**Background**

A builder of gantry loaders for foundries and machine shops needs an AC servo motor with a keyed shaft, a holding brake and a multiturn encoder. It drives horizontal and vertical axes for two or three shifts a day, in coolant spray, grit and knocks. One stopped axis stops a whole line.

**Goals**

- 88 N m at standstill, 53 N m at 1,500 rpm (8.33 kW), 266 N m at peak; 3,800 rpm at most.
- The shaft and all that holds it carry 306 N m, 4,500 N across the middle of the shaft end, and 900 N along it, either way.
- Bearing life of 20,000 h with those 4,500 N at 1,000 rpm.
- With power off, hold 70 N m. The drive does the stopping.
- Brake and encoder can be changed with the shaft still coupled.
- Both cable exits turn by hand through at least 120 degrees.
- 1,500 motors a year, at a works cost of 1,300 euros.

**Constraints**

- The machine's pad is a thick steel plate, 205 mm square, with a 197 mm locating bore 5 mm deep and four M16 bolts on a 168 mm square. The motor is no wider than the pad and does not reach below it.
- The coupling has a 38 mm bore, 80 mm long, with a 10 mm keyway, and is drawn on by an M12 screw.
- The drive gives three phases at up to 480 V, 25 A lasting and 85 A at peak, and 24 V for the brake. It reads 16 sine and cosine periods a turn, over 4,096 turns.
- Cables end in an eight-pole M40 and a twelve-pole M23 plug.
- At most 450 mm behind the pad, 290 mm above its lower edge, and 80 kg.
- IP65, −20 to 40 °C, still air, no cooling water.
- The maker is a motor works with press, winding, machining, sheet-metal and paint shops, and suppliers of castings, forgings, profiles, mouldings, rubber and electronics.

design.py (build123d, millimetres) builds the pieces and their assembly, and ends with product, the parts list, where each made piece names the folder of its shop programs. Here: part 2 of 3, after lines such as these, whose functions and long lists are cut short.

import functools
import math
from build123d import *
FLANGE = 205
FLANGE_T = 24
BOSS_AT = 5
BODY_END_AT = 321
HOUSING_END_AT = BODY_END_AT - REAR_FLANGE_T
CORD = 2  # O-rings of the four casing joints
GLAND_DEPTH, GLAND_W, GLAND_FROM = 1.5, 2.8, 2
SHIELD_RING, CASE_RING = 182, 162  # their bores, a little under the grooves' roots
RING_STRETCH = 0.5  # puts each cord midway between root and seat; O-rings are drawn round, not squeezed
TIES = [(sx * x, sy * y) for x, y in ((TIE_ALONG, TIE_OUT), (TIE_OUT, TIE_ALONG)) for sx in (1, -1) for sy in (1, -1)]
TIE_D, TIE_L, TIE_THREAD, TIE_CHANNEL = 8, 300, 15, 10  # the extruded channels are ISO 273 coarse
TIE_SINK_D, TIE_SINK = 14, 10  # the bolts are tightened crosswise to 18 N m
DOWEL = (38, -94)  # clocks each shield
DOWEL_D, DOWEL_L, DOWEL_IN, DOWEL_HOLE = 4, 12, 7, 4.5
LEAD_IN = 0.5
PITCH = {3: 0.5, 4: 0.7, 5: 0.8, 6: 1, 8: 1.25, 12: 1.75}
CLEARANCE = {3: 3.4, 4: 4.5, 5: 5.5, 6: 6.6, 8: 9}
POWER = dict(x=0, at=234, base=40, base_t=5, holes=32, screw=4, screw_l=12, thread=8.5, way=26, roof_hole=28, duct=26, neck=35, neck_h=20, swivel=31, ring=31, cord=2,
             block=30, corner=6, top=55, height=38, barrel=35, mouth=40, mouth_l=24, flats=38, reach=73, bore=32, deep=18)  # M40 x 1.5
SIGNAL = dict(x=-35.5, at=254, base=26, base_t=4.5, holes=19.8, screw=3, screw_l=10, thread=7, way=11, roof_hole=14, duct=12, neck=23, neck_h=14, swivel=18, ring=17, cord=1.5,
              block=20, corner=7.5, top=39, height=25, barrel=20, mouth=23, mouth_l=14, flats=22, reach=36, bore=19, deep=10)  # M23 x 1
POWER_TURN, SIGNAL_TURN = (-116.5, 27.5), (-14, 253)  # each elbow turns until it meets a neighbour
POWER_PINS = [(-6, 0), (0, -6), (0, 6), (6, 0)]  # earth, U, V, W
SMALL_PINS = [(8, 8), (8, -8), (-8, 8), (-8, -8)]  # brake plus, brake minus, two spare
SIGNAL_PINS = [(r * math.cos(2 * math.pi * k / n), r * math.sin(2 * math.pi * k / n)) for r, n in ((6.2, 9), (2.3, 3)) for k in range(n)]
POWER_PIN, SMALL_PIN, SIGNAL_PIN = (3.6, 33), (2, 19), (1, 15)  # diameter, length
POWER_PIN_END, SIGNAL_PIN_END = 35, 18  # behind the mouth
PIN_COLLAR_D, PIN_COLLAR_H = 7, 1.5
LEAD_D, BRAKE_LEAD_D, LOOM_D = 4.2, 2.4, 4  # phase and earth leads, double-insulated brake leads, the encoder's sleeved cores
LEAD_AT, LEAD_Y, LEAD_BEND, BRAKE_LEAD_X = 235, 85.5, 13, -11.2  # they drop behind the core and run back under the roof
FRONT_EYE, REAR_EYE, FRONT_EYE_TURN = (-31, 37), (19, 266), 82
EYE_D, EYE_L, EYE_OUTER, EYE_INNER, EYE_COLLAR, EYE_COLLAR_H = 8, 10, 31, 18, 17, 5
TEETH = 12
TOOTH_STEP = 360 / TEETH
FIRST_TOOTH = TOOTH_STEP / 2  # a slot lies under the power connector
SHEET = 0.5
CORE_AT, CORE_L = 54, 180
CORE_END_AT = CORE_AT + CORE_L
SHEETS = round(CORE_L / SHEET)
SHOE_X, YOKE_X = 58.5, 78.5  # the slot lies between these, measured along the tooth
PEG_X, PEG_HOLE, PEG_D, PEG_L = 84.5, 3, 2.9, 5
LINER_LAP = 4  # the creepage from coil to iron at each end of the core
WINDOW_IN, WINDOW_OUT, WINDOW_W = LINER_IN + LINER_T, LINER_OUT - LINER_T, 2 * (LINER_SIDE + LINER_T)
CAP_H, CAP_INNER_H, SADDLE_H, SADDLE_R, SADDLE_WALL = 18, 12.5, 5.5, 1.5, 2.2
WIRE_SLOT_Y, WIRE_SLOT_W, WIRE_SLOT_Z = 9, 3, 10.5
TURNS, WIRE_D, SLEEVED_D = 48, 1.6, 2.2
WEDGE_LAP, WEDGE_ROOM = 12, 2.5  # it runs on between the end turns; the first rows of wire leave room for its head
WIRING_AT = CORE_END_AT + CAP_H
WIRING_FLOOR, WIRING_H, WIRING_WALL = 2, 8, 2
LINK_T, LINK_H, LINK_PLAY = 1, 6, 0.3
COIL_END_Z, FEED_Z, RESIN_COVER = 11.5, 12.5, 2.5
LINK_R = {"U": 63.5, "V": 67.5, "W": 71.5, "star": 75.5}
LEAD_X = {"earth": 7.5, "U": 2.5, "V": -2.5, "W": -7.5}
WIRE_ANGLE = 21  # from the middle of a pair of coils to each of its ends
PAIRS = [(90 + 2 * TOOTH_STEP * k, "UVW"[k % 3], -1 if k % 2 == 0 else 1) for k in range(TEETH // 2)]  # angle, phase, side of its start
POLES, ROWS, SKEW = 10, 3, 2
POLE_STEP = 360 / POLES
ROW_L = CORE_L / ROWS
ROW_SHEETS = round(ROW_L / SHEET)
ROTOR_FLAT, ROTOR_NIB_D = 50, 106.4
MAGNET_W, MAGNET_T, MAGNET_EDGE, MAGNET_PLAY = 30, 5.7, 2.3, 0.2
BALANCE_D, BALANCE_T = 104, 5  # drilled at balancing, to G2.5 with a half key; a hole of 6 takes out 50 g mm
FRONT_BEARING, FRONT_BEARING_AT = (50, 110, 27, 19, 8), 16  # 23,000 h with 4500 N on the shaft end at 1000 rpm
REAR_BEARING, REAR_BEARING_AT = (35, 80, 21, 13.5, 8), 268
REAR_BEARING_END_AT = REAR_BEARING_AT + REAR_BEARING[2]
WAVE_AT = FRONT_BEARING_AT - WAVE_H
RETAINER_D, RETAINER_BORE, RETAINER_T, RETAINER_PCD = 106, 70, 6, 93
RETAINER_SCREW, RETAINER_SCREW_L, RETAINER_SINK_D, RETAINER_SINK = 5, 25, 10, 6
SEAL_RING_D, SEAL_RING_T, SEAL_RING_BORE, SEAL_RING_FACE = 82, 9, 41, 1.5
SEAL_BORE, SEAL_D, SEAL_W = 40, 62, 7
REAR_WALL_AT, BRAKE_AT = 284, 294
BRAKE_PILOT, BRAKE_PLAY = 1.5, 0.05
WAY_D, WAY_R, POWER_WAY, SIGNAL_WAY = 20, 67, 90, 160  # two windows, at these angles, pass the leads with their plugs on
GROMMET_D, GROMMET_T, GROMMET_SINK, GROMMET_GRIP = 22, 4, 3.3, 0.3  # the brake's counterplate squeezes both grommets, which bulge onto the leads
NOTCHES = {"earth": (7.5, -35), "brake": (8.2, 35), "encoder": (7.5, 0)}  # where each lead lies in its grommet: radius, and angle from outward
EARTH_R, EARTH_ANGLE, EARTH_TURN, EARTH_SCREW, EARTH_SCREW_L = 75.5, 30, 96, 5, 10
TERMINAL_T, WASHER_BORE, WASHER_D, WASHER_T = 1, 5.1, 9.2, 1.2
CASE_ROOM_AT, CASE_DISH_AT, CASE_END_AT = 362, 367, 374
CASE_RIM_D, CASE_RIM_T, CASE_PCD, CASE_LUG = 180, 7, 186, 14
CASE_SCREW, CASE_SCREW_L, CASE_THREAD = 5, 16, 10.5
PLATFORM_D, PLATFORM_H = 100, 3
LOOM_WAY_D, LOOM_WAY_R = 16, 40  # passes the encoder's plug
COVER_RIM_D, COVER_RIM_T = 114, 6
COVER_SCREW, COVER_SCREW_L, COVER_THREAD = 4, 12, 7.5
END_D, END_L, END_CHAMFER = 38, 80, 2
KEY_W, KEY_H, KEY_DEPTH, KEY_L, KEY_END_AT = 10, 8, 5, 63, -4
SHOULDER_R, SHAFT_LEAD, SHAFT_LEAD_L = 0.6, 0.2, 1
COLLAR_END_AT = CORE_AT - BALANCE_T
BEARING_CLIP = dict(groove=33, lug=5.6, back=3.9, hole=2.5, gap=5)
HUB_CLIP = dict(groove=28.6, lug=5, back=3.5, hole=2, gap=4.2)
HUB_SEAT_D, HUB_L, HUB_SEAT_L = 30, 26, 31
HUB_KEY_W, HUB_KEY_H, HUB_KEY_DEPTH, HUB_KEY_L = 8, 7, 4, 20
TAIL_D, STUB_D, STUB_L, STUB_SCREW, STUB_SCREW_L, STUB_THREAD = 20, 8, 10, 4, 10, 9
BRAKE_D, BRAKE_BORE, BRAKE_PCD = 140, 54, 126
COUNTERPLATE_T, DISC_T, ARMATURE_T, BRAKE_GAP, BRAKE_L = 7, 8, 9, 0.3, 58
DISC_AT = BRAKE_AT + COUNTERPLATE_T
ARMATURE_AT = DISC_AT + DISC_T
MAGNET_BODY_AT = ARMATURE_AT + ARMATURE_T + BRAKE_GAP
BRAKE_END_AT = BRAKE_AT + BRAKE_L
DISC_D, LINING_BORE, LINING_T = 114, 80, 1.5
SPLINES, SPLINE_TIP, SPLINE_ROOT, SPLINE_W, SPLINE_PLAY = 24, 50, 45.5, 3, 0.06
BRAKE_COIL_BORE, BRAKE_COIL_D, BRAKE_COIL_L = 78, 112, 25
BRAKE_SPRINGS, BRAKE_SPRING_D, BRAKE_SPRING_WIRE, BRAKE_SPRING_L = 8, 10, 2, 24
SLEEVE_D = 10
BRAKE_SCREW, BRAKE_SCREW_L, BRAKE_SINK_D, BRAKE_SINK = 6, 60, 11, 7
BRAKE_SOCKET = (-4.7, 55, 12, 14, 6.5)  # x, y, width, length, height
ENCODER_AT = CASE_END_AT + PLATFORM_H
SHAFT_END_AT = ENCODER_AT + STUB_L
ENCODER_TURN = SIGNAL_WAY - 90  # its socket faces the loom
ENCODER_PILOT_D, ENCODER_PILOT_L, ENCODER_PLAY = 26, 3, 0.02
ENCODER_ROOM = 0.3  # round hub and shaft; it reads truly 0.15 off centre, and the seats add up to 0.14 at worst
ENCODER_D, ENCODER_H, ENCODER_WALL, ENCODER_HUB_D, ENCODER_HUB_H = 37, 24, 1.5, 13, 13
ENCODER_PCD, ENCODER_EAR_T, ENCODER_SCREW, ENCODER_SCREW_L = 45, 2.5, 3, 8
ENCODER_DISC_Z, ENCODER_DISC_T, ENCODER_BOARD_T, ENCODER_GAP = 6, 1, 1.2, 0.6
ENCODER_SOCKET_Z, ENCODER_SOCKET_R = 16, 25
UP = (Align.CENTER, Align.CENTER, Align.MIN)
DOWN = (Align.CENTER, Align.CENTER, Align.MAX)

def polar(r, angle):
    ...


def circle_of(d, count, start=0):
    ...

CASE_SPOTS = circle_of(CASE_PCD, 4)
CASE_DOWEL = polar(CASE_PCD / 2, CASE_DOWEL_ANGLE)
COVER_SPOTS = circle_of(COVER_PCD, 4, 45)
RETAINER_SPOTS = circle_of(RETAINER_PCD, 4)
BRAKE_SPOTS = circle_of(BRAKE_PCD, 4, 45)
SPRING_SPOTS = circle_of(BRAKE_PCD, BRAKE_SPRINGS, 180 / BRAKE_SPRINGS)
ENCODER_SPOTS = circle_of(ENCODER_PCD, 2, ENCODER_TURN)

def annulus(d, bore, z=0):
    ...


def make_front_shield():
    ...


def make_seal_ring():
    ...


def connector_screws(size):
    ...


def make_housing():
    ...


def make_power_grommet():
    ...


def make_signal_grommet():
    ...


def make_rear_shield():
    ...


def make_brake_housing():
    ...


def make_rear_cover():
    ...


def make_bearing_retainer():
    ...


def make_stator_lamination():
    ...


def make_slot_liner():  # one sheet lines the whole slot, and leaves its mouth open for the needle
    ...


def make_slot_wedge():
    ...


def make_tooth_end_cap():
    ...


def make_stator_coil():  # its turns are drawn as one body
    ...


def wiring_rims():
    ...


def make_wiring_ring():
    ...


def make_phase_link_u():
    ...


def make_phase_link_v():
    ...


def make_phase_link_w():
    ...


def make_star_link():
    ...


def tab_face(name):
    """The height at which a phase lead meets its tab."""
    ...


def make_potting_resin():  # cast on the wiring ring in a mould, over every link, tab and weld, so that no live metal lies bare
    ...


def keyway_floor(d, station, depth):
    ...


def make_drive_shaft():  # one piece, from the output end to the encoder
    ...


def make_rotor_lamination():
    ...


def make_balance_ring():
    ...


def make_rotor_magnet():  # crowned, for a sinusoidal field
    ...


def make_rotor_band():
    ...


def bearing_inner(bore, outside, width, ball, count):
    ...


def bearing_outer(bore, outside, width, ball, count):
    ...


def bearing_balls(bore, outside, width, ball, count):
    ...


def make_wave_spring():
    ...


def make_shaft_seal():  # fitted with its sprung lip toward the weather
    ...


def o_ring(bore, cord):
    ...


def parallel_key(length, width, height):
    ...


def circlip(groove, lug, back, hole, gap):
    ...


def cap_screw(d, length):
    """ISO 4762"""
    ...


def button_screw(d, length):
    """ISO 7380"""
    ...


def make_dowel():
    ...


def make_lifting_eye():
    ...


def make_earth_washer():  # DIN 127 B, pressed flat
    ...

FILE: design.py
def make_earth_terminal():  # DIN 46234 5-6
    with BuildPart() as terminal:
        with BuildSketch():
            Circle(5)
            Rectangle(9, 4.8, align=(Align.MIN, Align.CENTER))
            Circle(2.65, mode=Mode.SUBTRACT)
        extrude(amount=TERMINAL_T)
        with BuildSketch(Plane.YZ.offset(7.5)):
            with Locations((0, 3.1)):
                Circle(3)
                Circle(2.2, mode=Mode.SUBTRACT)
        extrude(amount=6.5)
    return terminal.part


# ---------------------------------------------------------------- brake, bought as a unit

def splines(play):
    with BuildSketch() as teeth:
        Circle(SPLINE_ROOT / 2 + play)
        with PolarLocations(SPLINE_ROOT / 2, SPLINES):
            Rectangle(SPLINE_TIP - SPLINE_ROOT + 2 * play, SPLINE_W + 2 * play)
    return teeth.sketch


def make_brake_counterplate():
    with BuildPart() as plate:
        extrude(annulus(BRAKE_D, BRAKE_BORE + 2), amount=COUNTERPLATE_T)
        chamfer(plate.edges().filter_by(GeomType.CIRCLE).group_by(SortBy.RADIUS)[-1], LEAD_IN)
        with Locations(*BRAKE_SPOTS):
            Hole(CLEARANCE[BRAKE_SCREW] / 2)
    return plate.part


def make_brake_hub():
    with BuildPart() as hub:
        extrude(splines(0), amount=HUB_L)
        Hole(HUB_SEAT_D / 2)
        chamfer(hub.edges(Select.LAST).filter_by(GeomType.CIRCLE), SHOULDER_R)
        with BuildSketch():
            Rectangle(HUB_KEY_W + 0.02, HUB_SEAT_D / 2 + HUB_KEY_H - HUB_KEY_DEPTH + 0.3, align=(Align.CENTER, Align.MIN))
        extrude(amount=HUB_L, mode=Mode.SUBTRACT)
    return hub.part


def make_brake_friction_disc():
    with BuildPart() as disc:
        extrude(annulus(DISC_D, LINING_BORE), amount=DISC_T)
        extrude(annulus(DISC_D, HUB_SEAT_D, LINING_T), amount=DISC_T - 2 * LINING_T)
        extrude(splines(SPLINE_PLAY), amount=DISC_T, mode=Mode.SUBTRACT)
    return disc.part


def make_brake_armature():
    with BuildPart() as armature:
        extrude(annulus(BRAKE_D, BRAKE_BORE + 2), amount=ARMATURE_T)
        with Locations(*BRAKE_SPOTS):
            Hole(SLEEVE_D / 2 + 0.05)
    return armature.part


def make_brake_sleeve():
    with BuildPart() as sleeve:
        extrude(annulus(SLEEVE_D, CLEARANCE[BRAKE_SCREW]), amount=MAGNET_BODY_AT - DISC_AT)
    return sleeve.part


def make_brake_spring():  # a coil spring, drawn as the tube that it fills
    with BuildPart() as spring:
        extrude(annulus(BRAKE_SPRING_D, BRAKE_SPRING_D - 2 * BRAKE_SPRING_WIRE), amount=BRAKE_SPRING_L)
    return spring.part


def make_brake_coil():
    with BuildPart() as coil:
        extrude(annulus(BRAKE_COIL_D, BRAKE_COIL_BORE), amount=BRAKE_COIL_L - 1)
    return coil.part


def make_brake_magnet_body():
    length = BRAKE_END_AT - MAGNET_BODY_AT
    with BuildPart() as body:
        extrude(annulus(BRAKE_D, BRAKE_BORE), amount=length)
        extrude(annulus(BRAKE_COIL_D, BRAKE_COIL_BORE), amount=BRAKE_COIL_L, mode=Mode.SUBTRACT)
        with Locations(*SPRING_SPOTS):
            Hole(BRAKE_SPRING_D / 2 + 0.25, BRAKE_SPRING_L - BRAKE_GAP)
        with Locations(*[(x, y, length) for x, y in BRAKE_SPOTS]):
            CounterBoreHole(CLEARANCE[BRAKE_SCREW] / 2, BRAKE_SINK_D / 2, BRAKE_SINK)
    return body.part


def make_brake_socket():
    x, y, width, length, height = BRAKE_SOCKET
    with BuildPart() as socket:
        Box(width, length, height, align=UP)
        with Locations((0, length / 4, height)):
            Box(width / 3, length / 2, 1.5, align=UP)  # the plug's latch
    return socket.part


# ---------------------------------------------------------------- encoder, bought as a unit

def make_encoder_housing():
    with BuildPart() as housing:
        Cylinder(ENCODER_D / 2, ENCODER_H, align=UP)
        chamfer(housing.edges().filter_by(GeomType.CIRCLE), LEAD_IN)
        Cylinder((ENCODER_PILOT_D - ENCODER_PLAY) / 2, ENCODER_PILOT_L, align=DOWN)
        chamfer(housing.edges().sort_by(Axis.Z)[0], LEAD_IN)
        with BuildSketch():
            SlotCenterToCenter(ENCODER_PCD, 3 * ENCODER_SCREW)
            with Locations(*circle_of(ENCODER_PCD, 2)):
                Circle(CLEARANCE[ENCODER_SCREW] / 2, mode=Mode.SUBTRACT)
        extrude(amount=ENCODER_EAR_T)
        with Locations((0, 0, ENCODER_SOCKET_Z)):
            Box(12, ENCODER_SOCKET_R, 7, align=(Align.CENTER, Align.MIN, Align.CENTER))  # the eight-pole socket
        with Locations((0, 0, ENCODER_WALL)):
            Cylinder(ENCODER_D / 2 - ENCODER_WALL, ENCODER_H - 2 * ENCODER_WALL, align=UP, mode=Mode.SUBTRACT)
            Cylinder(TAIL_D / 2 + ENCODER_ROOM, ENCODER_WALL + ENCODER_PILOT_L, align=DOWN, mode=Mode.SUBTRACT)  # a gap seal against the brake's dust
        Hole(STUB_D / 2)
    return housing.part


def make_encoder_board():
    with BuildPart() as board:
        extrude(annulus(ENCODER_D - 2 * ENCODER_WALL, ENCODER_HUB_D + 1.5), amount=ENCODER_BOARD_T)
    return board.part


def make_encoder_turn_counter():  # its gear train is drawn as its case
    with BuildPart() as counter:
        extrude(annulus(ENCODER_D - 2 * ENCODER_WALL, ENCODER_HUB_D + 2 * ENCODER_ROOM), amount=ENCODER_H - ENCODER_WALL - STUB_L - 1)
    return counter.part


def make_encoder_rotor():
    with BuildPart() as rotor:
        Cylinder(ENCODER_HUB_D / 2, ENCODER_HUB_H, align=UP)
        extrude(annulus(ENCODER_D - 4 * ENCODER_WALL, STUB_D, ENCODER_DISC_Z), amount=ENCODER_DISC_T)
        Cylinder(STUB_D / 2, STUB_L + LEAD_IN, align=UP, mode=Mode.SUBTRACT)
        chamfer(rotor.faces().sort_by(Axis.Z)[0].inner_wires()[0].edges(), SHOULDER_R)
        Hole(CLEARANCE[STUB_SCREW] / 2)
    return rotor.part


# ---------------------------------------------------------------- connectors, bought; z is up, and the mouth looks along -y

def along_barrel(size, behind_mouth):
    return Plane((0, behind_mouth - size["reach"], size["height"]), x_dir=(1, 0, 0), z_dir=(0, 1, 0))


def connector_flange(size):
    cord, ring = size["cord"], size["ring"]
    with BuildPart() as flange:
        with BuildSketch():
            RectangleRounded(size["base"], size["base"], 1.5)
            with GridLocations(size["holes"], size["holes"], 2, 2):
                Circle(CLEARANCE[size["screw"]] / 2, mode=Mode.SUBTRACT)
        extrude(amount=size["base_t"])
        with BuildSketch(Plane.XY.offset(size["base_t"])):
            Rectangle(size["neck"], size["neck"])
            with GridLocations(size["holes"], size["holes"], 2, 2):
                Circle(size["screw"] + 0.6, mode=Mode.SUBTRACT)
        extrude(amount=size["neck_h"] - size["base_t"])
        chamfer(flange.faces().sort_by(Axis.Z)[-1].edges(), LEAD_IN)
        Hole(size["way"] / 2)
        with Locations((0, 0, size["neck_h"])):
            Hole(size["swivel"] / 2, size["neck_h"] - size["base_t"])
        extrude(annulus(ring + 2.35 * cord, ring - 0.35 * cord), amount=0.75 * cord, mode=Mode.SUBTRACT)  # for the O-ring
    return flange.part


def connector_sleeve(size):  # the elastic sleeve whose friction holds the elbow's direction
    with BuildPart() as sleeve:
        extrude(annulus(size["swivel"] + 0.1, size["swivel"] - 2.1), amount=size["neck_h"] / 4)
    return sleeve.part


def connector_elbow(size):
    block, barrel, mouth, collar, way = size["block"], size["barrel"] / 2, size["mouth"] / 2, size["mouth_l"], size["duct"] / 2
    with BuildPart() as elbow:
        with BuildSketch(Plane.XY.offset(size["neck_h"])):
            RectangleRounded(block, block, size["corner"])
        extrude(amount=size["top"] - size["neck_h"])
        fillet(elbow.faces().sort_by(Axis.Z)[-1].edges(), block / 16)
        with BuildSketch(Plane.YZ):
            Polygon((-0.8 * block, size["height"]), (block / 2 - 1, size["height"]), (block / 2 - 1, size["top"] + block / 16), (-0.4 * block, size["top"] + block / 16), (-0.8 * block, size["height"] + 0.8 * barrel), align=None)
        extrude(amount=0.27 * block, both=True)  # the raised back
        with BuildSketch(Plane((0, -size["reach"], size["height"]))):
            Polygon((0, 0), (mouth - 1, 0), (mouth - 0.3, 0.7), (mouth - 0.3, collar / 2), (mouth - 1.6, collar / 2), (mouth - 1.6, 0.65 * collar), (mouth, 0.65 * collar),
                    (mouth, 0.85 * collar), (barrel, collar), (barrel, size["reach"] - block / 4), (0, size["reach"] - block / 4), align=None)
        revolve(axis=Axis((0, 0, size["height"]), (0, 1, 0)))
        with BuildSketch(along_barrel(size, 0)):
            with GridLocations(size["flats"] + mouth, 0, 2, 1):
                Rectangle(mouth, mouth)
        extrude(amount=collar / 2, mode=Mode.SUBTRACT)  # the thread is flattened at both sides
        with Locations((0, 0, size["base_t"])):
            Cylinder(size["swivel"] / 2 - 1, size["neck_h"] - size["base_t"], align=UP)  # the socket that turns in the flange
        with Locations((0, 0, size["neck_h"])):
            Cylinder(size["swivel"] / 2 - 0.05, size["neck_h"] / 4, align=DOWN)
        with BuildSketch(Plane.XZ.offset(block / 2)):
            with GridLocations(0.8 * block, 0, 2, 1):
                with Locations((0, size["top"] - block / 7)):
                    Circle(block / 13)
        extrude(amount=-block / 5, mode=Mode.SUBTRACT)  # pockets of the screws that close the shell
        Cylinder(way, size["height"] + way, align=UP, mode=Mode.SUBTRACT)
        with Locations(along_barrel(size, 0)):
            Cylinder(way, size["reach"], align=UP, mode=Mode.SUBTRACT)
            Cylinder(size["bore"] / 2, 1.8 * size["deep"], align=UP, mode=Mode.SUBTRACT)
            Cylinder(size["bore"] / 2 + 1, size["deep"] / 4, align=UP, mode=Mode.SUBTRACT)
    return elbow.part


def connector_insert(size, pins, collars=()):
    bore, deep = size["bore"], size["deep"]
    with BuildPart() as insert:
        with Locations(along_barrel(size, 0.3 * deep)):
            Cylinder(bore / 2, 1.5 * deep, align=UP)
            Cylinder(bore / 2 - 1, 0.7 * deep, align=UP, mode=Mode.SUBTRACT)
            with Locations((0, bore / 2)):
                Box(bore / 6, bore / 4, 0.6 * deep, align=UP, mode=Mode.SUBTRACT)  # keys the plug
            for x, y in collars:
                with Locations((x, y, 0.7 * deep)):
                    Cylinder(PIN_COLLAR_D / 2, PIN_COLLAR_H, align=DOWN)
            for d, spots in pins:
                with Locations(*spots):
                    Hole(d / 2)
    return insert.part


@functools.cache
def contact_pin(d, length):
    with BuildPart() as pin:
        Cylinder(d / 2, length, align=UP)
        fillet(pin.edges().sort_by(Axis.Z)[0], 0.4 * d)
    return pin.part


MOTOR = Plane((0, 0, FLANGE / 2), x_dir=(-1, 0, 0), z_dir=(0, 1, 0)).location


def at(station, angle=0, x=0, y=0):
    return MOTOR * Location((x, y, station), (0, 0, angle))


def on_roof(x, station, lift=0):
    return Location((-x, station, FLANGE + lift))


def spot(x, y, station):
    """A point of the motor in the product's frame."""
    return [-x, station, FLANGE / 2 + y]


def way(x, y, z):
    return [-x, z, y]


if __name__ == "__main__":
    flip = Rotation(180, 0, 0)
    teeth = [FIRST_TOOTH + k * TOOTH_STEP for k in range(TEETH)]
    middle = CORE_AT + CORE_L / 2
    row_turn = [(row - 1) * SKEW for row in range(ROWS)]
    power, signal = on_roof(POWER["x"], POWER["at"]), on_roof(SIGNAL["x"], SIGNAL["at"])
    earth = at(BRAKE_AT + BRAKE_PILOT, EARTH_ANGLE) * Location((EARTH_R, 0, 0), (0, 0, EARTH_TURN))
    power_way, signal_way = (at(BRAKE_AT - GROMMET_SINK, angle) * Location((WAY_R, 0, 0)) for angle in (POWER_WAY, SIGNAL_WAY))
    gland = GLAND_FROM + GLAND_W / 2
    stator_lamination, rotor_lamination, liner, cap, coil, magnet = make_stator_lamination(), make_rotor_lamination(), make_slot_liner(), make_tooth_end_cap(), make_stator_coil(), make_rotor_magnet()
    wedge, balance_ring, dowel, eye, board = make_slot_wedge(), make_balance_ring(), make_dowel(), make_lifting_eye(), make_encoder_board()
    casing_ring = o_ring(SHIELD_RING + RING_STRETCH, CORD)

    def pins(size, end, pin, spots):
        return [along_barrel(size, end - pin[1]).location * Location((x, y, 0)) * contact_pin(*pin) for x, y in spots]

    assembly = Compound(children=[
        at(FLANGE_T) * make_housing(),  # Housing-1
        at(0) * make_front_shield(),  # Front shield-1
        at(HOUSING_END_AT) * make_rear_shield(),  # Rear shield-1
        at(BODY_END_AT) * make_brake_housing(),  # Brake housing-1
        at(CASE_END_AT) * make_rear_cover(),  # Rear cover-1
        at(BOSS_AT) * make_seal_ring(),  # Seal ring-1
        at(BOSS_AT + SEAL_RING_FACE + SEAL_W) * flip * make_shaft_seal(),  # Shaft seal-1
        *[at(station) * casing_ring for station in (FLANGE_T + gland, HOUSING_END_AT - gland)],  # Shield O-ring
        at(BODY_END_AT - gland) * o_ring(CASE_RING + RING_STRETCH, CORD),  # Brake housing O-ring-1
        at(CASE_END_AT + GLAND_DEPTH / 2) * o_ring(PLATFORM_D, CORD),  # Cover O-ring-1
        *[at(station, 0, *place) * dowel for station, place in ((FLANGE_T - DOWEL_IN, DOWEL), (HOUSING_END_AT + DOWEL_IN - DOWEL_L, DOWEL), (BODY_END_AT - DOWEL_IN, CASE_DOWEL))],  # Dowel
        *[at(BODY_END_AT - TIE_SINK, 0, x, y) * cap_screw(TIE_D, TIE_L) for x, y in TIES],  # Tie bolt
        *[at(BODY_END_AT + CASE_RIM_T, 0, x, y) * cap_screw(CASE_SCREW, CASE_SCREW_L) for x, y in CASE_SPOTS],  # Brake housing screw, thread lock
        *[at(CASE_END_AT + COVER_RIM_T, 0, x, y) * cap_screw(COVER_SCREW, COVER_SCREW_L) for x, y in COVER_SPOTS],  # Cover screw, thread lock
        on_roof(*FRONT_EYE) * Rotation(0, 0, FRONT_EYE_TURN) * eye,  # Lifting eye-1
        on_roof(*REAR_EYE) * eye,  # Lifting eye-2

        *[at(CORE_AT + k * SHEET) * stator_lamination for k in range(SHEETS)],  # Stator lamination
        *[at(middle, a) * liner for a in teeth],  # Slot liner
        *[at(station, a) * turn * cap for station, turn in ((CORE_AT, flip), (CORE_END_AT, Rotation())) for a in teeth],  # Tooth end cap
        *[at(middle, a) * coil for a in teeth],  # Stator coil
        *[at(middle, a + FIRST_TOOTH) * wedge for a in teeth],  # Slot wedge
        at(WIRING_AT) * make_wiring_ring(),  # Wiring ring-1
        at(WIRING_AT + WIRING_FLOOR) * make_phase_link_u(),  # Phase link U-1
        at(WIRING_AT + WIRING_FLOOR) * make_phase_link_v(),  # Phase link V-1
        at(WIRING_AT + WIRING_FLOOR) * make_phase_link_w(),  # Phase link W-1
        at(WIRING_AT + WIRING_FLOOR) * make_star_link(),  # Star link-1
        at(WIRING_AT) * make_potting_resin(),  # Potting resin-1
        earth * make_earth_terminal(),  # Earth terminal-1
        earth * Location((0, 0, TERMINAL_T)) * make_earth_washer(),  # Earth washer-1
        earth * Location((0, 0, TERMINAL_T + WASHER_T)) * button_screw(EARTH_SCREW, EARTH_SCREW_L),  # Earth screw-1
        power_way * make_power_grommet(),  # Power grommet-1
        signal_way * make_signal_grommet(),  # Signal grommet-1

        at(0) * make_drive_shaft(),  # Drive shaft-1
        MOTOR * keyway_floor(END_D, KEY_END_AT - KEY_L / 2, KEY_DEPTH).location * parallel_key(KEY_L, KEY_W, KEY_H),  # Output key-1
        *[at(CORE_AT + k * SHEET, row_turn[k // ROW_SHEETS]) * rotor_lamination for k in range(SHEETS)],  # Rotor lamination
        *[at(CORE_AT + row * ROW_L + MAGNET_PLAY / 2, 90 + row_turn[row] + k * POLE_STEP) * Location((ROTOR_FLAT, 0, 0)) * magnet for row in range(ROWS) for k in range(POLES)],  # Rotor magnet
        at(CORE_AT) * make_rotor_band(),  # Rotor band-1
        *[at(station) * flip * balance_ring for station in (CORE_AT, CORE_END_AT + BALANCE_T)],  # Balance ring

        at(WAVE_AT) * make_wave_spring(),  # Wave spring-1
        at(FRONT_BEARING_AT) * bearing_inner(*FRONT_BEARING),  # Front bearing inner ring-1
        at(FRONT_BEARING_AT) * bearing_balls(*FRONT_BEARING),  # Front bearing balls-1
        at(FRONT_BEARING_AT) * bearing_outer(*FRONT_BEARING),  # Front bearing outer ring-1
        at(REAR_BEARING_AT) * bearing_inner(*REAR_BEARING),  # Rear bearing inner ring-1
        at(REAR_BEARING_AT) * bearing_balls(*REAR_BEARING),  # Rear bearing balls-1
        at(REAR_BEARING_AT) * bearing_outer(*REAR_BEARING),  # Rear bearing outer ring-1
        at(REAR_BEARING_END_AT) * circlip(**BEARING_CLIP),  # Bearing circlip-1
        at(REAR_BEARING_AT - RETAINER_T) * make_bearing_retainer(),  # Bearing retainer-1
        *[at(BRAKE_AT - RETAINER_SINK, 0, x, y) * cap_screw(RETAINER_SCREW, RETAINER_SCREW_L) for x, y in RETAINER_SPOTS],  # Retainer screw, thread lock

        MOTOR * keyway_floor(HUB_SEAT_D, BRAKE_AT + HUB_L / 2, HUB_KEY_DEPTH).location * parallel_key(HUB_KEY_L, HUB_KEY_W, HUB_KEY_H),  # Brake key-1
        at(BRAKE_AT) * make_brake_hub(),  # Brake hub-1
        at(BRAKE_AT + HUB_L) * circlip(**HUB_CLIP),  # Hub circlip-1
        at(BRAKE_AT) * make_brake_counterplate(),  # Brake counterplate-1
        at(DISC_AT) * make_brake_friction_disc(),  # Brake friction disc-1
        at(ARMATURE_AT) * make_brake_armature(),  # Brake armature-1
        at(MAGNET_BODY_AT) * make_brake_magnet_body(),  # Brake magnet body-1
        at(MAGNET_BODY_AT + 1) * make_brake_coil(),  # Brake coil-1
        at(BRAKE_END_AT, 0, *BRAKE_SOCKET[:2]) * make_brake_socket(),  # Brake socket-1
        *[at(DISC_AT, 0, x, y) * make_brake_sleeve() for x, y in BRAKE_SPOTS],  # Brake sleeve
        *[at(ARMATURE_AT + ARMATURE_T, 0, x, y) * make_brake_spring() for x, y in SPRING_SPOTS],  # Brake spring
        *[at(BRAKE_END_AT - BRAKE_SINK, 0, x, y) * cap_screw(BRAKE_SCREW, BRAKE_SCREW_L) for x, y in BRAKE_SPOTS],  # Brake screw, thread lock

        at(ENCODER_AT, ENCODER_TURN) * make_encoder_housing(),  # Encoder housing-1
        at(ENCODER_AT) * make_encoder_rotor(),  # Encoder rotor-1
        *[at(ENCODER_AT + ENCODER_DISC_Z + z) * board for z in (-ENCODER_GAP - ENCODER_BOARD_T, ENCODER_DISC_T + ENCODER_GAP)],  # Encoder board
        at(ENCODER_AT + STUB_L + 1) * make_encoder_turn_counter(),  # Encoder turn counter-1
        at(ENCODER_AT + ENCODER_HUB_H) * cap_screw(STUB_SCREW, STUB_SCREW_L),  # Encoder hub screw, thread lock-1
        *[at(ENCODER_AT + ENCODER_EAR_T, 0, x, y) * cap_screw(ENCODER_SCREW, ENCODER_SCREW_L) for x, y in ENCODER_SPOTS],  # Encoder screw, thread lock

        power * connector_flange(POWER),  # Power connector flange-1
        power * Location((0, 0, POWER["base_t"] + 1)) * connector_sleeve(POWER),  # Power connector sleeve-1
        power * connector_elbow(POWER),  # Power connector elbow-1
        power * connector_insert(POWER, [(POWER_PIN[0], POWER_PINS), (SMALL_PIN[0], SMALL_PINS)], POWER_PINS),  # Power connector insert-1
        *[power * pin for pin in pins(POWER, POWER_PIN_END, POWER_PIN, POWER_PINS)],  # Power pin
        *[power * pin for pin in pins(POWER, POWER_PIN_END, SMALL_PIN, SMALL_PINS)],  # Brake pin
        power * Location((0, 0, 0.375 * POWER["cord"])) * o_ring(POWER["ring"], POWER["cord"]),  # Power connector O-ring-1
        *[on_roof(*place, POWER["base_t"]) * button_screw(POWER["screw"], POWER["screw_l"]) for place in connector_screws(POWER)],  # Power connector screw, thread lock
        signal * connector_flange(SIGNAL),  # Signal connector flange-1
        signal * Location((0, 0, SIGNAL["base_t"] + 1)) * connector_sleeve(SIGNAL),  # Signal connector sleeve-1
        signal * connector_elbow(SIGNAL),  # Signal connector elbow-1
        signal * connector_insert(SIGNAL, [(SIGNAL_PIN[0], SIGNAL_PINS)]),  # Signal connector insert-1
        *[signal * pin for pin in pins(SIGNAL, SIGNAL_PIN_END, SIGNAL_PIN, SIGNAL_PINS)],  # Signal pin
        signal * Location((0, 0, 0.375 * SIGNAL["cord"])) * o_ring(SIGNAL["ring"], SIGNAL["cord"]),  # Signal connector O-ring-1
        *[on_roof(*place, SIGNAL["base_t"]) * button_screw(SIGNAL["screw"], SIGNAL["screw_l"]) for place in connector_screws(SIGNAL)],  # Signal connector screw, thread lock
    ])

    def copies(name, count, first=1):
        return [f"{name}-{k}" for k in range(first, first + count)]

    def made(name, material, finish, **more):
        return {name: {"folder": name.lower().replace(" ", "_"), "material": material, "finish": finish, **more}}

    def unit(bought, *parts):
        return {name: {"bought": bought, "material": material, "finish": finish, "grams": grams} for name, material, finish, grams in parts}

    def screw(name, standard, d, length, finish="blackened steel"):
        return {name: {"bought": f"{standard} M{d}x{length}", "finish": finish}}

    def thread(male, d, start, end):
        return {"male": male, "d": d, "pitch": PITCH[d], "from": list(start), "to": list(end)}

    def seat(d, z, size, ra=0.8, position=0.05):
        return {"at": [d / 2, 0, z], "size": size, "position": position, "ra": ra}

    def bore(d, z, position=0.05):
        return seat(d, z, "H7", 1.6, position)

    def groove_root(d, z):
        return seat(d - 2 * GLAND_DEPTH, z, "h9", 1.6, 0.1)

    def level(r, z, place=0.05):
        return {"at": [*polar(r, 10), z], "place": place}

    FRONT, REAR, ABOVE, DOWNWARD = way(0, 0, -1), way(0, 0, 1), way(0, 1, 0), way(0, -1, 0)

    def put(names, side, travel):
        return {"put": names if isinstance(names, list) else [names], "from": side, "travel": travel}

    def stacked(sheets):
        return [{"put": sheets[:1]}, *[put(name, REAR, 2 * SHEET) for name in sheets[1:]]]

    def base_screws(name, size):
        """The two in front are brought in under the barrel."""
        lift = size["screw_l"] + LEAD_IN
        return [*[{"put": [f"{name}-{k}"], "path": [way(0, lift, 0), way(side * 8, 0, -8), way(side * 8, 0, 0), way(0, 60, 0)]} for k, side in ((1, -1), (2, 1))], put(copies(name, 2, 3), ABOVE, 70)]

    def outward(angle):
        return way(*polar(1, angle), 0)

    def from_pin(size, end, pin, x, station, body, bend):
        """A lead from the back of its pin, round the elbow."""
        y = FLANGE / 2 + size["height"] - pin[1]
        return [[body, spot(size["x"] - pin[0], y, size["at"] - size["reach"] + end), REAR], [body, spot(size["x"] - pin[0], y, station - bend), REAR], [body, spot(x, y - bend, station), DOWNWARD]]

    def fixed(x, y, station, heading):
        return ["frame", spot(x, y, station), heading]

    def in_grommet(plug, name, aside=0):
        r, angle = NOTCHES[name]
        place = (plug * Rotation(0, 0, angle) * Location((r, aside, 0))).position
        return -place.X, place.Z - FLANGE / 2

    def power_lead(name):
        x, feed = LEAD_X[name], WIRING_AT + FEED_Z
        route = from_pin(POWER, POWER_PIN_END, POWER_PINS[list(LEAD_X).index(name)], x, LEAD_AT, "power elbow", LEAD_BEND)
        route += [fixed(x, LEAD_Y + LEAD_BEND, LEAD_AT, DOWNWARD), fixed(x, LEAD_Y, LEAD_AT + LEAD_BEND, REAR)]
        if name == "earth":
            notch, heading, crest = in_grommet(power_way, name), outward(EARTH_ANGLE + EARTH_TURN + 180), POWER_WAY - 14
            route += [fixed(x, LEAD_Y, WIRING_AT + 3, REAR), fixed(*notch, REAR_WALL_AT + 2, REAR), fixed(*notch, BRAKE_AT, REAR), fixed(*polar(EARTH_R, crest), BRAKE_AT + LEAD_BEND, outward(crest - 90)),
                      *[["frame", list((earth * Location((along, 0, 3.1))).position), heading] for along in (17, 10)]]
        else:
            route += [fixed(x, LEAD_Y, feed - LEAD_BEND, REAR), *[fixed(x, y, feed, DOWNWARD) for y in (LEAD_Y - LEAD_BEND, tab_face(name))]]
        return {"name": f"{name} lead, 4 mm2", "d": LEAD_D, "finish": {"earth": "green", "U": "black", "V": "brown", "W": "grey"}[name] + " silicone", "through": route}

    def brake_lead(k):
        (x, y), (_, socket_y, _, socket_l, socket_h), bend = in_grommet(power_way, "brake", (0.5 - k) * BRAKE_LEAD_D), BRAKE_SOCKET, 3.2 * BRAKE_LEAD_D
        drop, run, socket = LEAD_AT + LEAD_IN + k * BRAKE_LEAD_D, LEAD_Y - LEAD_IN + (k - 1) * BRAKE_LEAD_D, BRAKE_END_AT + socket_h - BRAKE_LEAD_D
        route = from_pin(POWER, POWER_PIN_END, SMALL_PINS[k], BRAKE_LEAD_X, drop, "power elbow", 1.5 * bend)
        route += [fixed(BRAKE_LEAD_X, run + bend, drop, DOWNWARD), *[fixed(BRAKE_LEAD_X, run, station, REAR) for station in (drop + bend, WIRING_AT + WIRING_H)],
                  fixed(x, y, REAR_WALL_AT, REAR), fixed(x, y, socket - bend, REAR), fixed(x, y - bend, socket, DOWNWARD), fixed(x, socket_y + socket_l / 2, socket, DOWNWARD)]
        return {"name": "brake lead, 1 mm2, double-insulated for 1000 V", "d": BRAKE_LEAD_D, "finish": ("red", "blue")[k] + " silicone", "through": route}

    def encoder_loom():
        """Its slack lies in a bow behind the wiring ring; 135 mm are free to twist between pins and grommet."""
        def on_way(r, station, heading):
            return fixed(*polar(r, SIGNAL_WAY), station, heading)

        bend, r, inward = 3 * LOOM_D, WAY_R + NOTCHES["encoder"][0], outward(SIGNAL_WAY + 180)
        x, drop, bow, across, socket = SIGNAL["x"] - 2, SIGNAL["at"] - 1, REAR_WALL_AT - 7, BRAKE_END_AT + 6, ENCODER_AT + ENCODER_SOCKET_Z
        y = math.sqrt((LEAD_Y - 1) ** 2 - x**2)
        route = from_pin(SIGNAL, SIGNAL_PIN_END, (0, 0), SIGNAL["x"], SIGNAL["at"], "signal elbow", bend)
        route += [fixed(x, y + bend, drop, DOWNWARD), fixed(x, y, drop + bend, REAR), fixed(x - 9, y - 8, bow, outward(222)), fixed(*polar(r, SIGNAL_WAY - 9), bow, outward(SIGNAL_WAY + 85)),
                  on_way(r, bow + bend, REAR), on_way(r, across - bend, REAR), on_way(r - bend, across, inward), on_way(LOOM_WAY_R + bend, across, inward), on_way(LOOM_WAY_R, across + bend, REAR),
                  on_way(LOOM_WAY_R, socket - bend, REAR), on_way(LOOM_WAY_R - bend, socket, inward), on_way(ENCODER_SOCKET_R, socket, inward)]
        return {"name": "encoder loom, eight single cores loose in a 4 kV glass-silicone sleeve", "d": LOOM_D, "finish": "green silicone", "through": route}

    def coil_end(pair, side, link):
        """The wire from a coil, through the slot of its end cap, into the resin and to a tab."""
        tooth, angle, top = pair + side * FIRST_TOOTH, pair + side * WIRE_ANGLE, WIRING_AT + COIL_END_Z
        start = (at(CORE_END_AT, tooth) * Location((WINDOW_OUT, side * WIRE_SLOT_Y, WIRE_SLOT_Z + 3))).position
        return {"name": "coil end, in glass sleeving", "d": SLEEVED_D, "finish": "#e8dcb5 plastic", "through": [
            ["frame", list(start), outward(tooth)], fixed(*polar(PEG_X + 1, angle), (start.Y + top) / 2, REAR),
            *[fixed(*polar(r, angle), top, outward(angle + 180)) for r in (wiring_rims()[1], LINK_R[link] + LINK_T / 2)]]}

    def coil_bridge(pair):
        """The wire runs on from one coil of a pair to the other, past the end of the wedge."""
        return {"name": "coil bridge", "d": WIRE_D, "finish": "copper", "through": [
            ["frame", list((at(CORE_END_AT + WEDGE_LAP + 2, pair + side * FIRST_TOOTH) * Location((YOKE_X - 5, -side * (WINDOW_W / 2 + 3.5), 0))).position), outward(pair + 90)] for side in (-1, 1)]}

    stator_sheets, rotor_sheets = copies("Stator lamination", SHEETS), copies("Rotor lamination", SHEETS)
    liners, coils, wedges = (copies(name, TEETH) for name in ("Slot liner", "Stator coil", "Slot wedge"))
    caps, magnets = copies("Tooth end cap", 2 * TEETH), copies("Rotor magnet", ROWS * POLES)
    stacks = [rotor_sheets[row * ROW_SHEETS:(row + 1) * ROW_SHEETS] for row in range(ROWS)]
    row_middles = [stack[ROW_SHEETS // 2] for stack in stacks]
    links = ["Phase link U-1", "Phase link V-1", "Phase link W-1", "Star link-1"]
    front_bearing, rear_bearing = [[f"{end} bearing {part}-1" for part in ("inner ring", "balls", "outer ring")] for end in ("Front", "Rear")]
    brake = ["Brake counterplate-1", "Brake hub-1", "Brake friction disc-1", "Brake armature-1", "Brake magnet body-1", "Brake coil-1", "Brake socket-1", *copies("Brake sleeve", 4), *copies("Brake spring", BRAKE_SPRINGS)]
    encoder = ["Encoder housing-1", "Encoder rotor-1", *copies("Encoder board", 2), "Encoder turn counter-1"]
    power_elbow = ["Power connector elbow-1", "Power connector insert-1", *copies("Power pin", 4), *copies("Brake pin", 4)]
    signal_elbow = ["Signal connector elbow-1", "Signal connector insert-1", *copies("Signal pin", len(SIGNAL_PINS))]

    pieces = {
        **made("Housing", "aluminium 6063-T6", "black paint"),
        **made("Front shield", "cast iron", "black paint"),
        **made("Rear shield", "cast iron", "black paint"),
        **made("Brake housing", "cast iron", "black paint"),
        **made("Rear cover", "aluminium A356", "black paint"),
        **made("Seal ring", "stainless steel 420", "stainless steel"),
        **made("Stator lamination", "electrical steel M400-50A", "grey steel"),
        **made("Slot liner", "PET", "#e8dcb5 plastic"),
        **made("Slot wedge", "PBT-GF30 V0", "#d9cfb4 plastic"),
        **made("Tooth end cap", "PBT-GF30 V0", "#d9cfb4 plastic"),
        **made("Wiring ring", "PBT-GF30 V0", "#d9cfb4 plastic"),
        **{name: entry for link in links for name, entry in made(link[:-2], "copper", "copper").items()},
        **made("Drive shaft", "alloy steel 42CrMo4", "bright steel"),
        **made("Rotor lamination", "electrical steel M400-50A", "grey steel"),
        **made("Balance ring", "stainless steel 304", "stainless steel"),
        **made("Bearing retainer", "mild steel S235", "zinc steel"),
        **made("Power grommet", "silicone", "red silicone"),
        **made("Signal grommet", "silicone", "red silicone"),
        **unit(f"enamelled copper winding wire {WIRE_D}, grade 2, class 200, 21 m for {TURNS} turns", ("Stator coil", "copper", "copper", 420)),  # only the wire is bought; the mass takes in the resin
        **unit("epoxy potting resin, class F, 70 ml", ("Potting resin", "epoxy resin", "#7a2f1c plastic", 110)),
        **unit("sintered NdFeB magnet N42UH, 60 x 30 x 5.7, crowned, nickel-plated", ("Rotor magnet", "NdFeB", "nickel", 62)),  # magnetised after banding
        **unit("glass banding tape in epoxy, 20 x 0.2, 18 turns", ("Rotor band", "glass fibre tape", "#c9b45e plastic", 48)),
        **unit("ball bearing 6310-2RS C3, 50 x 110 x 27", ("Front bearing inner ring", "bearing steel 100Cr6", "bright steel", 295),
               ("Front bearing balls", "bearing steel 100Cr6", "bright steel", 240), ("Front bearing outer ring", "bearing steel 100Cr6", "bright steel", 555)),
        **unit("ball bearing 6307-2RS C3, 35 x 80 x 21", ("Rear bearing inner ring", "bearing steel 100Cr6", "bright steel", 130),
               ("Rear bearing balls", "bearing steel 100Cr6", "bright steel", 86), ("Rear bearing outer ring", "bearing steel 100Cr6", "bright steel", 244)),
        **unit("wave spring washer 98 x 109 x 0.8, free height 7, 280 N at 3", ("Wave spring", "spring steel", "blackened steel", 11)),
        **unit("rotary shaft seal 40 x 62 x 7, type AS, FKM", ("Shaft seal", "rubber FKM", "brown rubber", 27)),
        **unit("shaft circlip DIN 471 35 x 1.5, groove 33 x 1.6", ("Bearing circlip", "spring steel", "blackened steel", 4)),
        **unit("shaft circlip DIN 471 30 x 1.5, groove 28.6 x 1.6", ("Hub circlip", "spring steel", "blackened steel", 3)),
        **unit(f"parallel key DIN6885 A 10 x 8 x {KEY_L}, steel C45", ("Output key", "steel C45", "bright steel", 38)),
        **unit(f"parallel key DIN6885 A 8 x 7 x {HUB_KEY_L}, steel C45", ("Brake key", "steel C45", "bright steel", 8)),
        **unit("eye bolt M8 x 10, small eye 31 x 18, 80 kg, zinc-plated", ("Lifting eye", "forged steel C15E", "zinc steel", 34)),
        **unit("spring lock washer M5, DIN 127 B, 5.1 x 9.2 x 1.2", ("Earth washer", "spring steel", "zinc steel", 0.4)),
        **unit("crimp ring terminal M5, bare, 4-6 mm2", ("Earth terminal", "copper, tinned", "tin", 1.5)),
        **unit("spring-applied brake 80 N m, 24 V 40 W, bore 30, 140 x 58",
               ("Brake counterplate", "mild steel S235", "grey steel", 700), ("Brake hub", "steel C45", "bright steel", 215),
               ("Brake friction disc", "steel disc with linings", "dark brown linings", 360), ("Brake armature", "mild steel S235", "nitrided grey steel", 890),
               ("Brake magnet body", "mild steel S235", "zinc steel", 2290), ("Brake coil", "copper", "copper", 690), ("Brake socket", "PA6", "white plastic", 2),
               ("Brake sleeve", "steel C45", "bright steel", 6), ("Brake spring", "spring steel", "blackened steel", 6)),
        **unit("capacitive absolute multiturn encoder 37, 16 sin/cos periods, 4096 turns, 7-12 V 50 mA",
               ("Encoder housing", "PBT", "blue plastic", 9), ("Encoder rotor", "stainless steel", "stainless steel", 11), ("Encoder board", "FR4", "green", 3),
               ("Encoder turn counter", "acetal (POM)", "white plastic", 12)),
        **unit("rotatable elbow connector M40, 8 poles, 630 V 70 A, IP67",
               ("Power connector flange", "zinc", "nickel", 70), ("Power connector sleeve", "rubber FKM", "black rubber", 1), ("Power connector elbow", "zinc", "nickel", 270),
               ("Power connector insert", "PA6-GF30 V0", "dark grey plastic", 16), ("Power pin", "brass", "gold", 2.6), ("Brake pin", "brass", "gold", 0.5)),
        **unit("rotatable elbow connector M23, 12 poles, 160 V 7 A, IP67",
               ("Signal connector flange", "zinc", "nickel", 24), ("Signal connector sleeve", "rubber FKM", "black rubber", 0.4), ("Signal connector elbow", "zinc", "nickel", 78),
               ("Signal connector insert", "PA6-GF30 V0", "dark grey plastic", 3.5), ("Signal pin", "brass", "gold", 0.1)),
        "Shield O-ring": {"bought": f"ORING {SHIELD_RING}x{CORD}", "material": "rubber FKM"},
        "Brake housing O-ring": {"bought": f"ORING {CASE_RING}x{CORD}", "material": "rubber FKM"},
        "Cover O-ring": {"bought": f"ORING {PLATFORM_D}x{CORD}", "material": "rubber FKM"},
        "Power connector O-ring": {"bought": f"ORING {POWER['ring']}x{POWER['cord']}", "material": "rubber FKM"},
        "Signal connector O-ring": {"bought": f"ORING {SIGNAL['ring']}x{SIGNAL['cord']}", "material": "rubber FKM"},
        "Dowel": {"bought": f"ISO2338 {DOWEL_D}x{DOWEL_L}"},
        **unit(f"socket head tie bolt M{TIE_D} x {TIE_L}, class 10.9", ("Tie bolt", "bolt steel 23MnB4", "blackened steel", 125)),
        **screw("Brake housing screw, thread lock", "ISO4762", CASE_SCREW, CASE_SCREW_L),
        **screw("Cover screw, thread lock", "ISO4762", COVER_SCREW, COVER_SCREW_L),
        **screw("Retainer screw, thread lock", "ISO4762", RETAINER_SCREW, RETAINER_SCREW_L),
        **screw("Brake screw, thread lock", "ISO4762", BRAKE_SCREW, BRAKE_SCREW_L),
        **screw("Encoder hub screw, thread lock", "ISO4762", STUB_SCREW, STUB_SCREW_L),
        **screw("Encoder screw, thread lock", "ISO4762", ENCODER_SCREW, ENCODER_SCREW_L),
        **screw("Earth screw", "ISO7380", EARTH_SCREW, EARTH_SCREW_L, "zinc steel"),
        **screw("Power connector screw, thread lock", "ISO7380", POWER["screw"], POWER["screw_l"], "zinc steel"),
        **screw("Signal connector screw, thread lock", "ISO7380", SIGNAL["screw"], SIGNAL["screw_l"], "zinc steel"),
    }
    pieces["Tie bolt"]["threads"] = [thread(True, TIE_D, (0, 0, -TIE_L), (0, 0, 5 * TIE_D - TIE_L))]
    pieces["Lifting eye"]["threads"] = [thread(True, EYE_D, (0, 0, -EYE_L), (0, 0, 0))]
    for name in ("Slot liner", "Wave spring", "Bearing circlip", "Hub circlip"):
        pieces[name]["flexible"] = True

    product = {
        "name": "AC servo motor, 205 mm flange, with keyed shaft and holding brake",
        "yearly": 1500,
        "pieces": pieces,
        "bodies": {  # the balls run at under half the shaft's speed, and the friction disc floats on its splines; both go with the rotor
            "frame": ["Housing-1"],
            "rotor": ["Drive shaft-1", "Output key-1", *rotor_sheets, *magnets, "Rotor band-1", *copies("Balance ring", 2), *front_bearing[:2],
                      *rear_bearing[:2], "Bearing circlip-1", "Brake key-1", "Brake hub-1", "Hub circlip-1", "Brake friction disc-1", "Encoder rotor-1", "Encoder hub screw, thread lock-1"],
            "armature": ["Brake armature-1"],
            "power elbow": power_elbow,
            "signal elbow": signal_elbow,
        },
        "joins": [
            *[[a, b, "glue"] for sheets in (stator_sheets, *stacks) for a, b in zip(sheets, sheets[1:])],  # bonding varnish
            *[[name, "Housing-1", "press"] for name in stator_sheets],  # shrunk in
            *[[name, stator_sheets[0 if k < TEETH else -1], "glue"] for k, name in enumerate(caps)],  # the impregnating resin sets all of the winding
            *[[name, coils[k % TEETH], "glue"] for parts in (liners, caps) for k, name in enumerate(parts)],
            *[[wedge, liner, "glue"] for wedge, liner in zip(wedges, liners)],
            *[["Wiring ring-1", name, "glue"] for name in caps[TEETH:] + links + ["Potting resin-1"]],
            *[[name, "Drive shaft-1", "press"] for name in (*row_middles, *copies("Balance ring", 2), "Output key-1", "Brake key-1", front_bearing[0], rear_bearing[0])],
            *[[name, row_middles[k // POLES], "glue"] for k, name in enumerate(magnets)],
            *[["Rotor band-1", name, "glue"] for name in magnets],
            ["Bearing circlip-1", "Drive shaft-1", "snap"], ["Hub circlip-1", "Drive shaft-1", "snap"],
            ["Seal ring-1", "Front shield-1", "press"],
            ["Shaft seal-1", "Seal ring-1", "press"], ["Dowel-1", "Front shield-1", "press"], *[[name, "Rear shield-1", "press"] for name in copies("Dowel", 2, 2)],  # these come oversize, and are drawn at their named size
            ["Power grommet-1", "Rear shield-1", "press"], ["Signal grommet-1", "Rear shield-1", "press"],
        ],
        "joints": [
            {"name": "shaft", "type": "hinge", "on": "frame", "moves": "rotor", "at": spot(0, 0, 0), "axis": FRONT, "after": {"brake": BRAKE_GAP}},
            {"name": "brake", "type": "slide", "on": "frame", "moves": "armature", "at": spot(0, 0, ARMATURE_AT), "axis": REAR, "range": [0, BRAKE_GAP]},
            {"name": "power swivel", "type": "hinge", "on": "frame", "moves": "power elbow", "at": list(power.position), "axis": ABOVE, "range": list(POWER_TURN),
             "holds_by": ["Power connector sleeve-1", "Power connector elbow-1"]},
            {"name": "signal swivel", "type": "hinge", "on": "frame", "moves": "signal elbow", "at": list(signal.position), "axis": ABOVE, "range": list(SIGNAL_TURN),
             "holds_by": ["Signal connector sleeve-1", "Signal connector elbow-1"]},
        ],
        "stops": [{"joint": "brake", "at": 0, "between": ["Brake armature-1", "Brake friction disc-1"]},
                  {"joint": "brake", "at": BRAKE_GAP, "between": ["Brake armature-1", "Brake magnet body-1"]},
                  *[{"joint": "power swivel", "at": angle, "between": ["Power connector elbow-1", other]} for angle, other in zip(POWER_TURN, ("Lifting eye-2", "Signal connector elbow-1"))],
                  *[{"joint": "signal swivel", "at": angle, "between": ["Signal connector elbow-1", "Power connector flange-1"]} for angle in SIGNAL_TURN]],
        "springs": [{"copy": name, "from": ["armature", spot(x, y, ARMATURE_AT + ARMATURE_T)], "to": ["frame", spot(x, y, ARMATURE_AT + ARMATURE_T + BRAKE_SPRING_L)]}
                    for name, (x, y) in zip(copies("Brake spring", BRAKE_SPRINGS), SPRING_SPOTS)],
        # 88 N m is held at a standstill and 53 at 1500 rpm; 3800 rpm is what the rotor bears, and above about 2200 the drive weakens the field
        # With the magnets at 110 C the winding gives 91 N m at 25 A and 276 at 85 A, and 220 V per 1000 rpm; holding 88 N m it loses 475 W.
        "drives": [{"joint": "shaft", "by": ["Stator coil-1", "Rotor band-1"], "rated": 88, "peak": 266, "speed": 3800 * 6, "brake": True}],
        # All supplies come from the drive in its cabinet, which also holds the fuses and the stop circuit (safe torque off).
        # Winding: 3 x 480 V, 25 A at stall, 85 A at peak; M40 pins U, V, W -> 4 mm2 leads -> potted phase links -> pairs of coils -> star link.
        # Earth: M40 pin -> 4 mm2 lead -> power window -> ring terminal under a screw of its own, beside the brake.
        # Brake: 24 V DC, 1.7 A, from the drive's brake output; M40 pins plus and minus -> two leads -> power window -> keyed plug on the brake.
        # Encoder: 7 to 12 V DC, 50 mA, with sine, cosine and data pairs; M23 pins -> loom -> signal window -> brake housing -> keyed plug on the encoder.
        "cables": [*[power_lead(name) for name in LEAD_X], brake_lead(0), brake_lead(1), encoder_loom(),
                   *[wire for pair, phase, side in PAIRS for wire in (coil_end(pair, side, phase), coil_bridge(pair), coil_end(pair, -side, "star"))]],
        "order": [
            {"put": ["Housing-1"]},
            {"group": "stator", "steps": [
                *stacked(stator_sheets),
                put(liners, REAR, CORE_L + 2 * LINER_LAP), put(caps[:TEETH], FRONT, 20), put(caps[TEETH:], REAR, 20), {"put": coils, "in_place": "wound"},
                put(wedges, FRONT, CORE_L + WEDGE_LAP + CAP_H + 1), put("Wiring ring-1", REAR, 20), put(links, REAR, 20), {"put": ["Potting resin-1"], "in_place": "poured"}]},
            put("@stator", FRONT, 250),
            # The housing is still open behind: the phase leads go up and their pins click into the insert; earth, brake and encoder leads come down ready made, and hang out at the rear.
            put("Signal connector O-ring-1", ABOVE, 10), put(["Signal connector flange-1", "Signal connector sleeve-1", *signal_elbow], ABOVE, 20),
            *base_screws("Signal connector screw, thread lock", SIGNAL),
            put("Power connector O-ring-1", ABOVE, 10), put(["Power connector flange-1", "Power connector sleeve-1", *power_elbow], ABOVE, 50),
            *base_screws("Power connector screw, thread lock", POWER),
            {"group": "rotor", "steps": [
                {"put": ["Drive shaft-1"]}, put("Balance ring-1", REAR, SHAFT_END_AT - COLLAR_END_AT + 1),
                *[step for row in range(ROWS) for step in ({"group": f"stack {row + 1}", "steps": stacked(stacks[row])},
                                                           put(f"@stack {row + 1}", REAR, SHAFT_END_AT - CORE_AT - row * ROW_L + 1))],
                put("Balance ring-2", REAR, SHAFT_END_AT - CORE_END_AT + 1),
                *[put(name, outward(90 + row_turn[k // POLES] + k * POLE_STEP), 15) for k, name in enumerate(magnets)], {"put": ["Rotor band-1"], "in_place": "wound"},
                put(front_bearing, FRONT, 135), put("Bearing retainer-1", REAR, 130), put(rear_bearing, REAR, 125), put("Bearing circlip-1", REAR, 105),
                {"group": "rear shield", "steps": [{"put": ["Rear shield-1"]}, put("Dowel-2", FRONT, 20), put("Dowel-3", REAR, 20), put("Shield O-ring-2", FRONT, 45)]},
                put("@rear shield", REAR, 125), put(copies("Retainer screw, thread lock", 4), REAR, 130), {"put": ["Brake key-1"], "path": [way(0, 8, 0), way(0, 0, 100)]}]},
            # The rotor halts 60 short of home, and terminal and plugs are handed through the shield's two windows.
            put("@rotor", REAR, 400),
            {"group": "front shield", "steps": [{"put": ["Front shield-1"]}, put("Dowel-1", REAR, 35), put("Shield O-ring-1", REAR, 25), put("Wave spring-1", REAR, 35)]},
            put("@front shield", FRONT, 135), put(copies("Tie bolt", len(TIES)), REAR, TIE_L + 80),
            {"group": "seal", "steps": [{"put": ["Seal ring-1"]}, put("Shaft seal-1", REAR, 15)]}, put("@seal", FRONT, 105),
            put(["Power grommet-1", "Signal grommet-1"], REAR, 40), put("Earth terminal-1", REAR, 40), put("Earth washer-1", REAR, 40), put("Earth screw-1", REAR, 45),
            put(brake, REAR, 100), put(copies("Brake screw, thread lock", 4), REAR, 105), put("Hub circlip-1", REAR, 70),
            {"group": "brake housing", "steps": [{"put": ["Brake housing-1"]}, put("Brake housing O-ring-1", FRONT, 15)]},
            put("@brake housing", REAR, 80), put(copies("Brake housing screw, thread lock", 4), REAR, 80),
            put(encoder, REAR, 20), put("Encoder hub screw, thread lock-1", REAR, 30), put(copies("Encoder screw, thread lock", 2), REAR, 35),
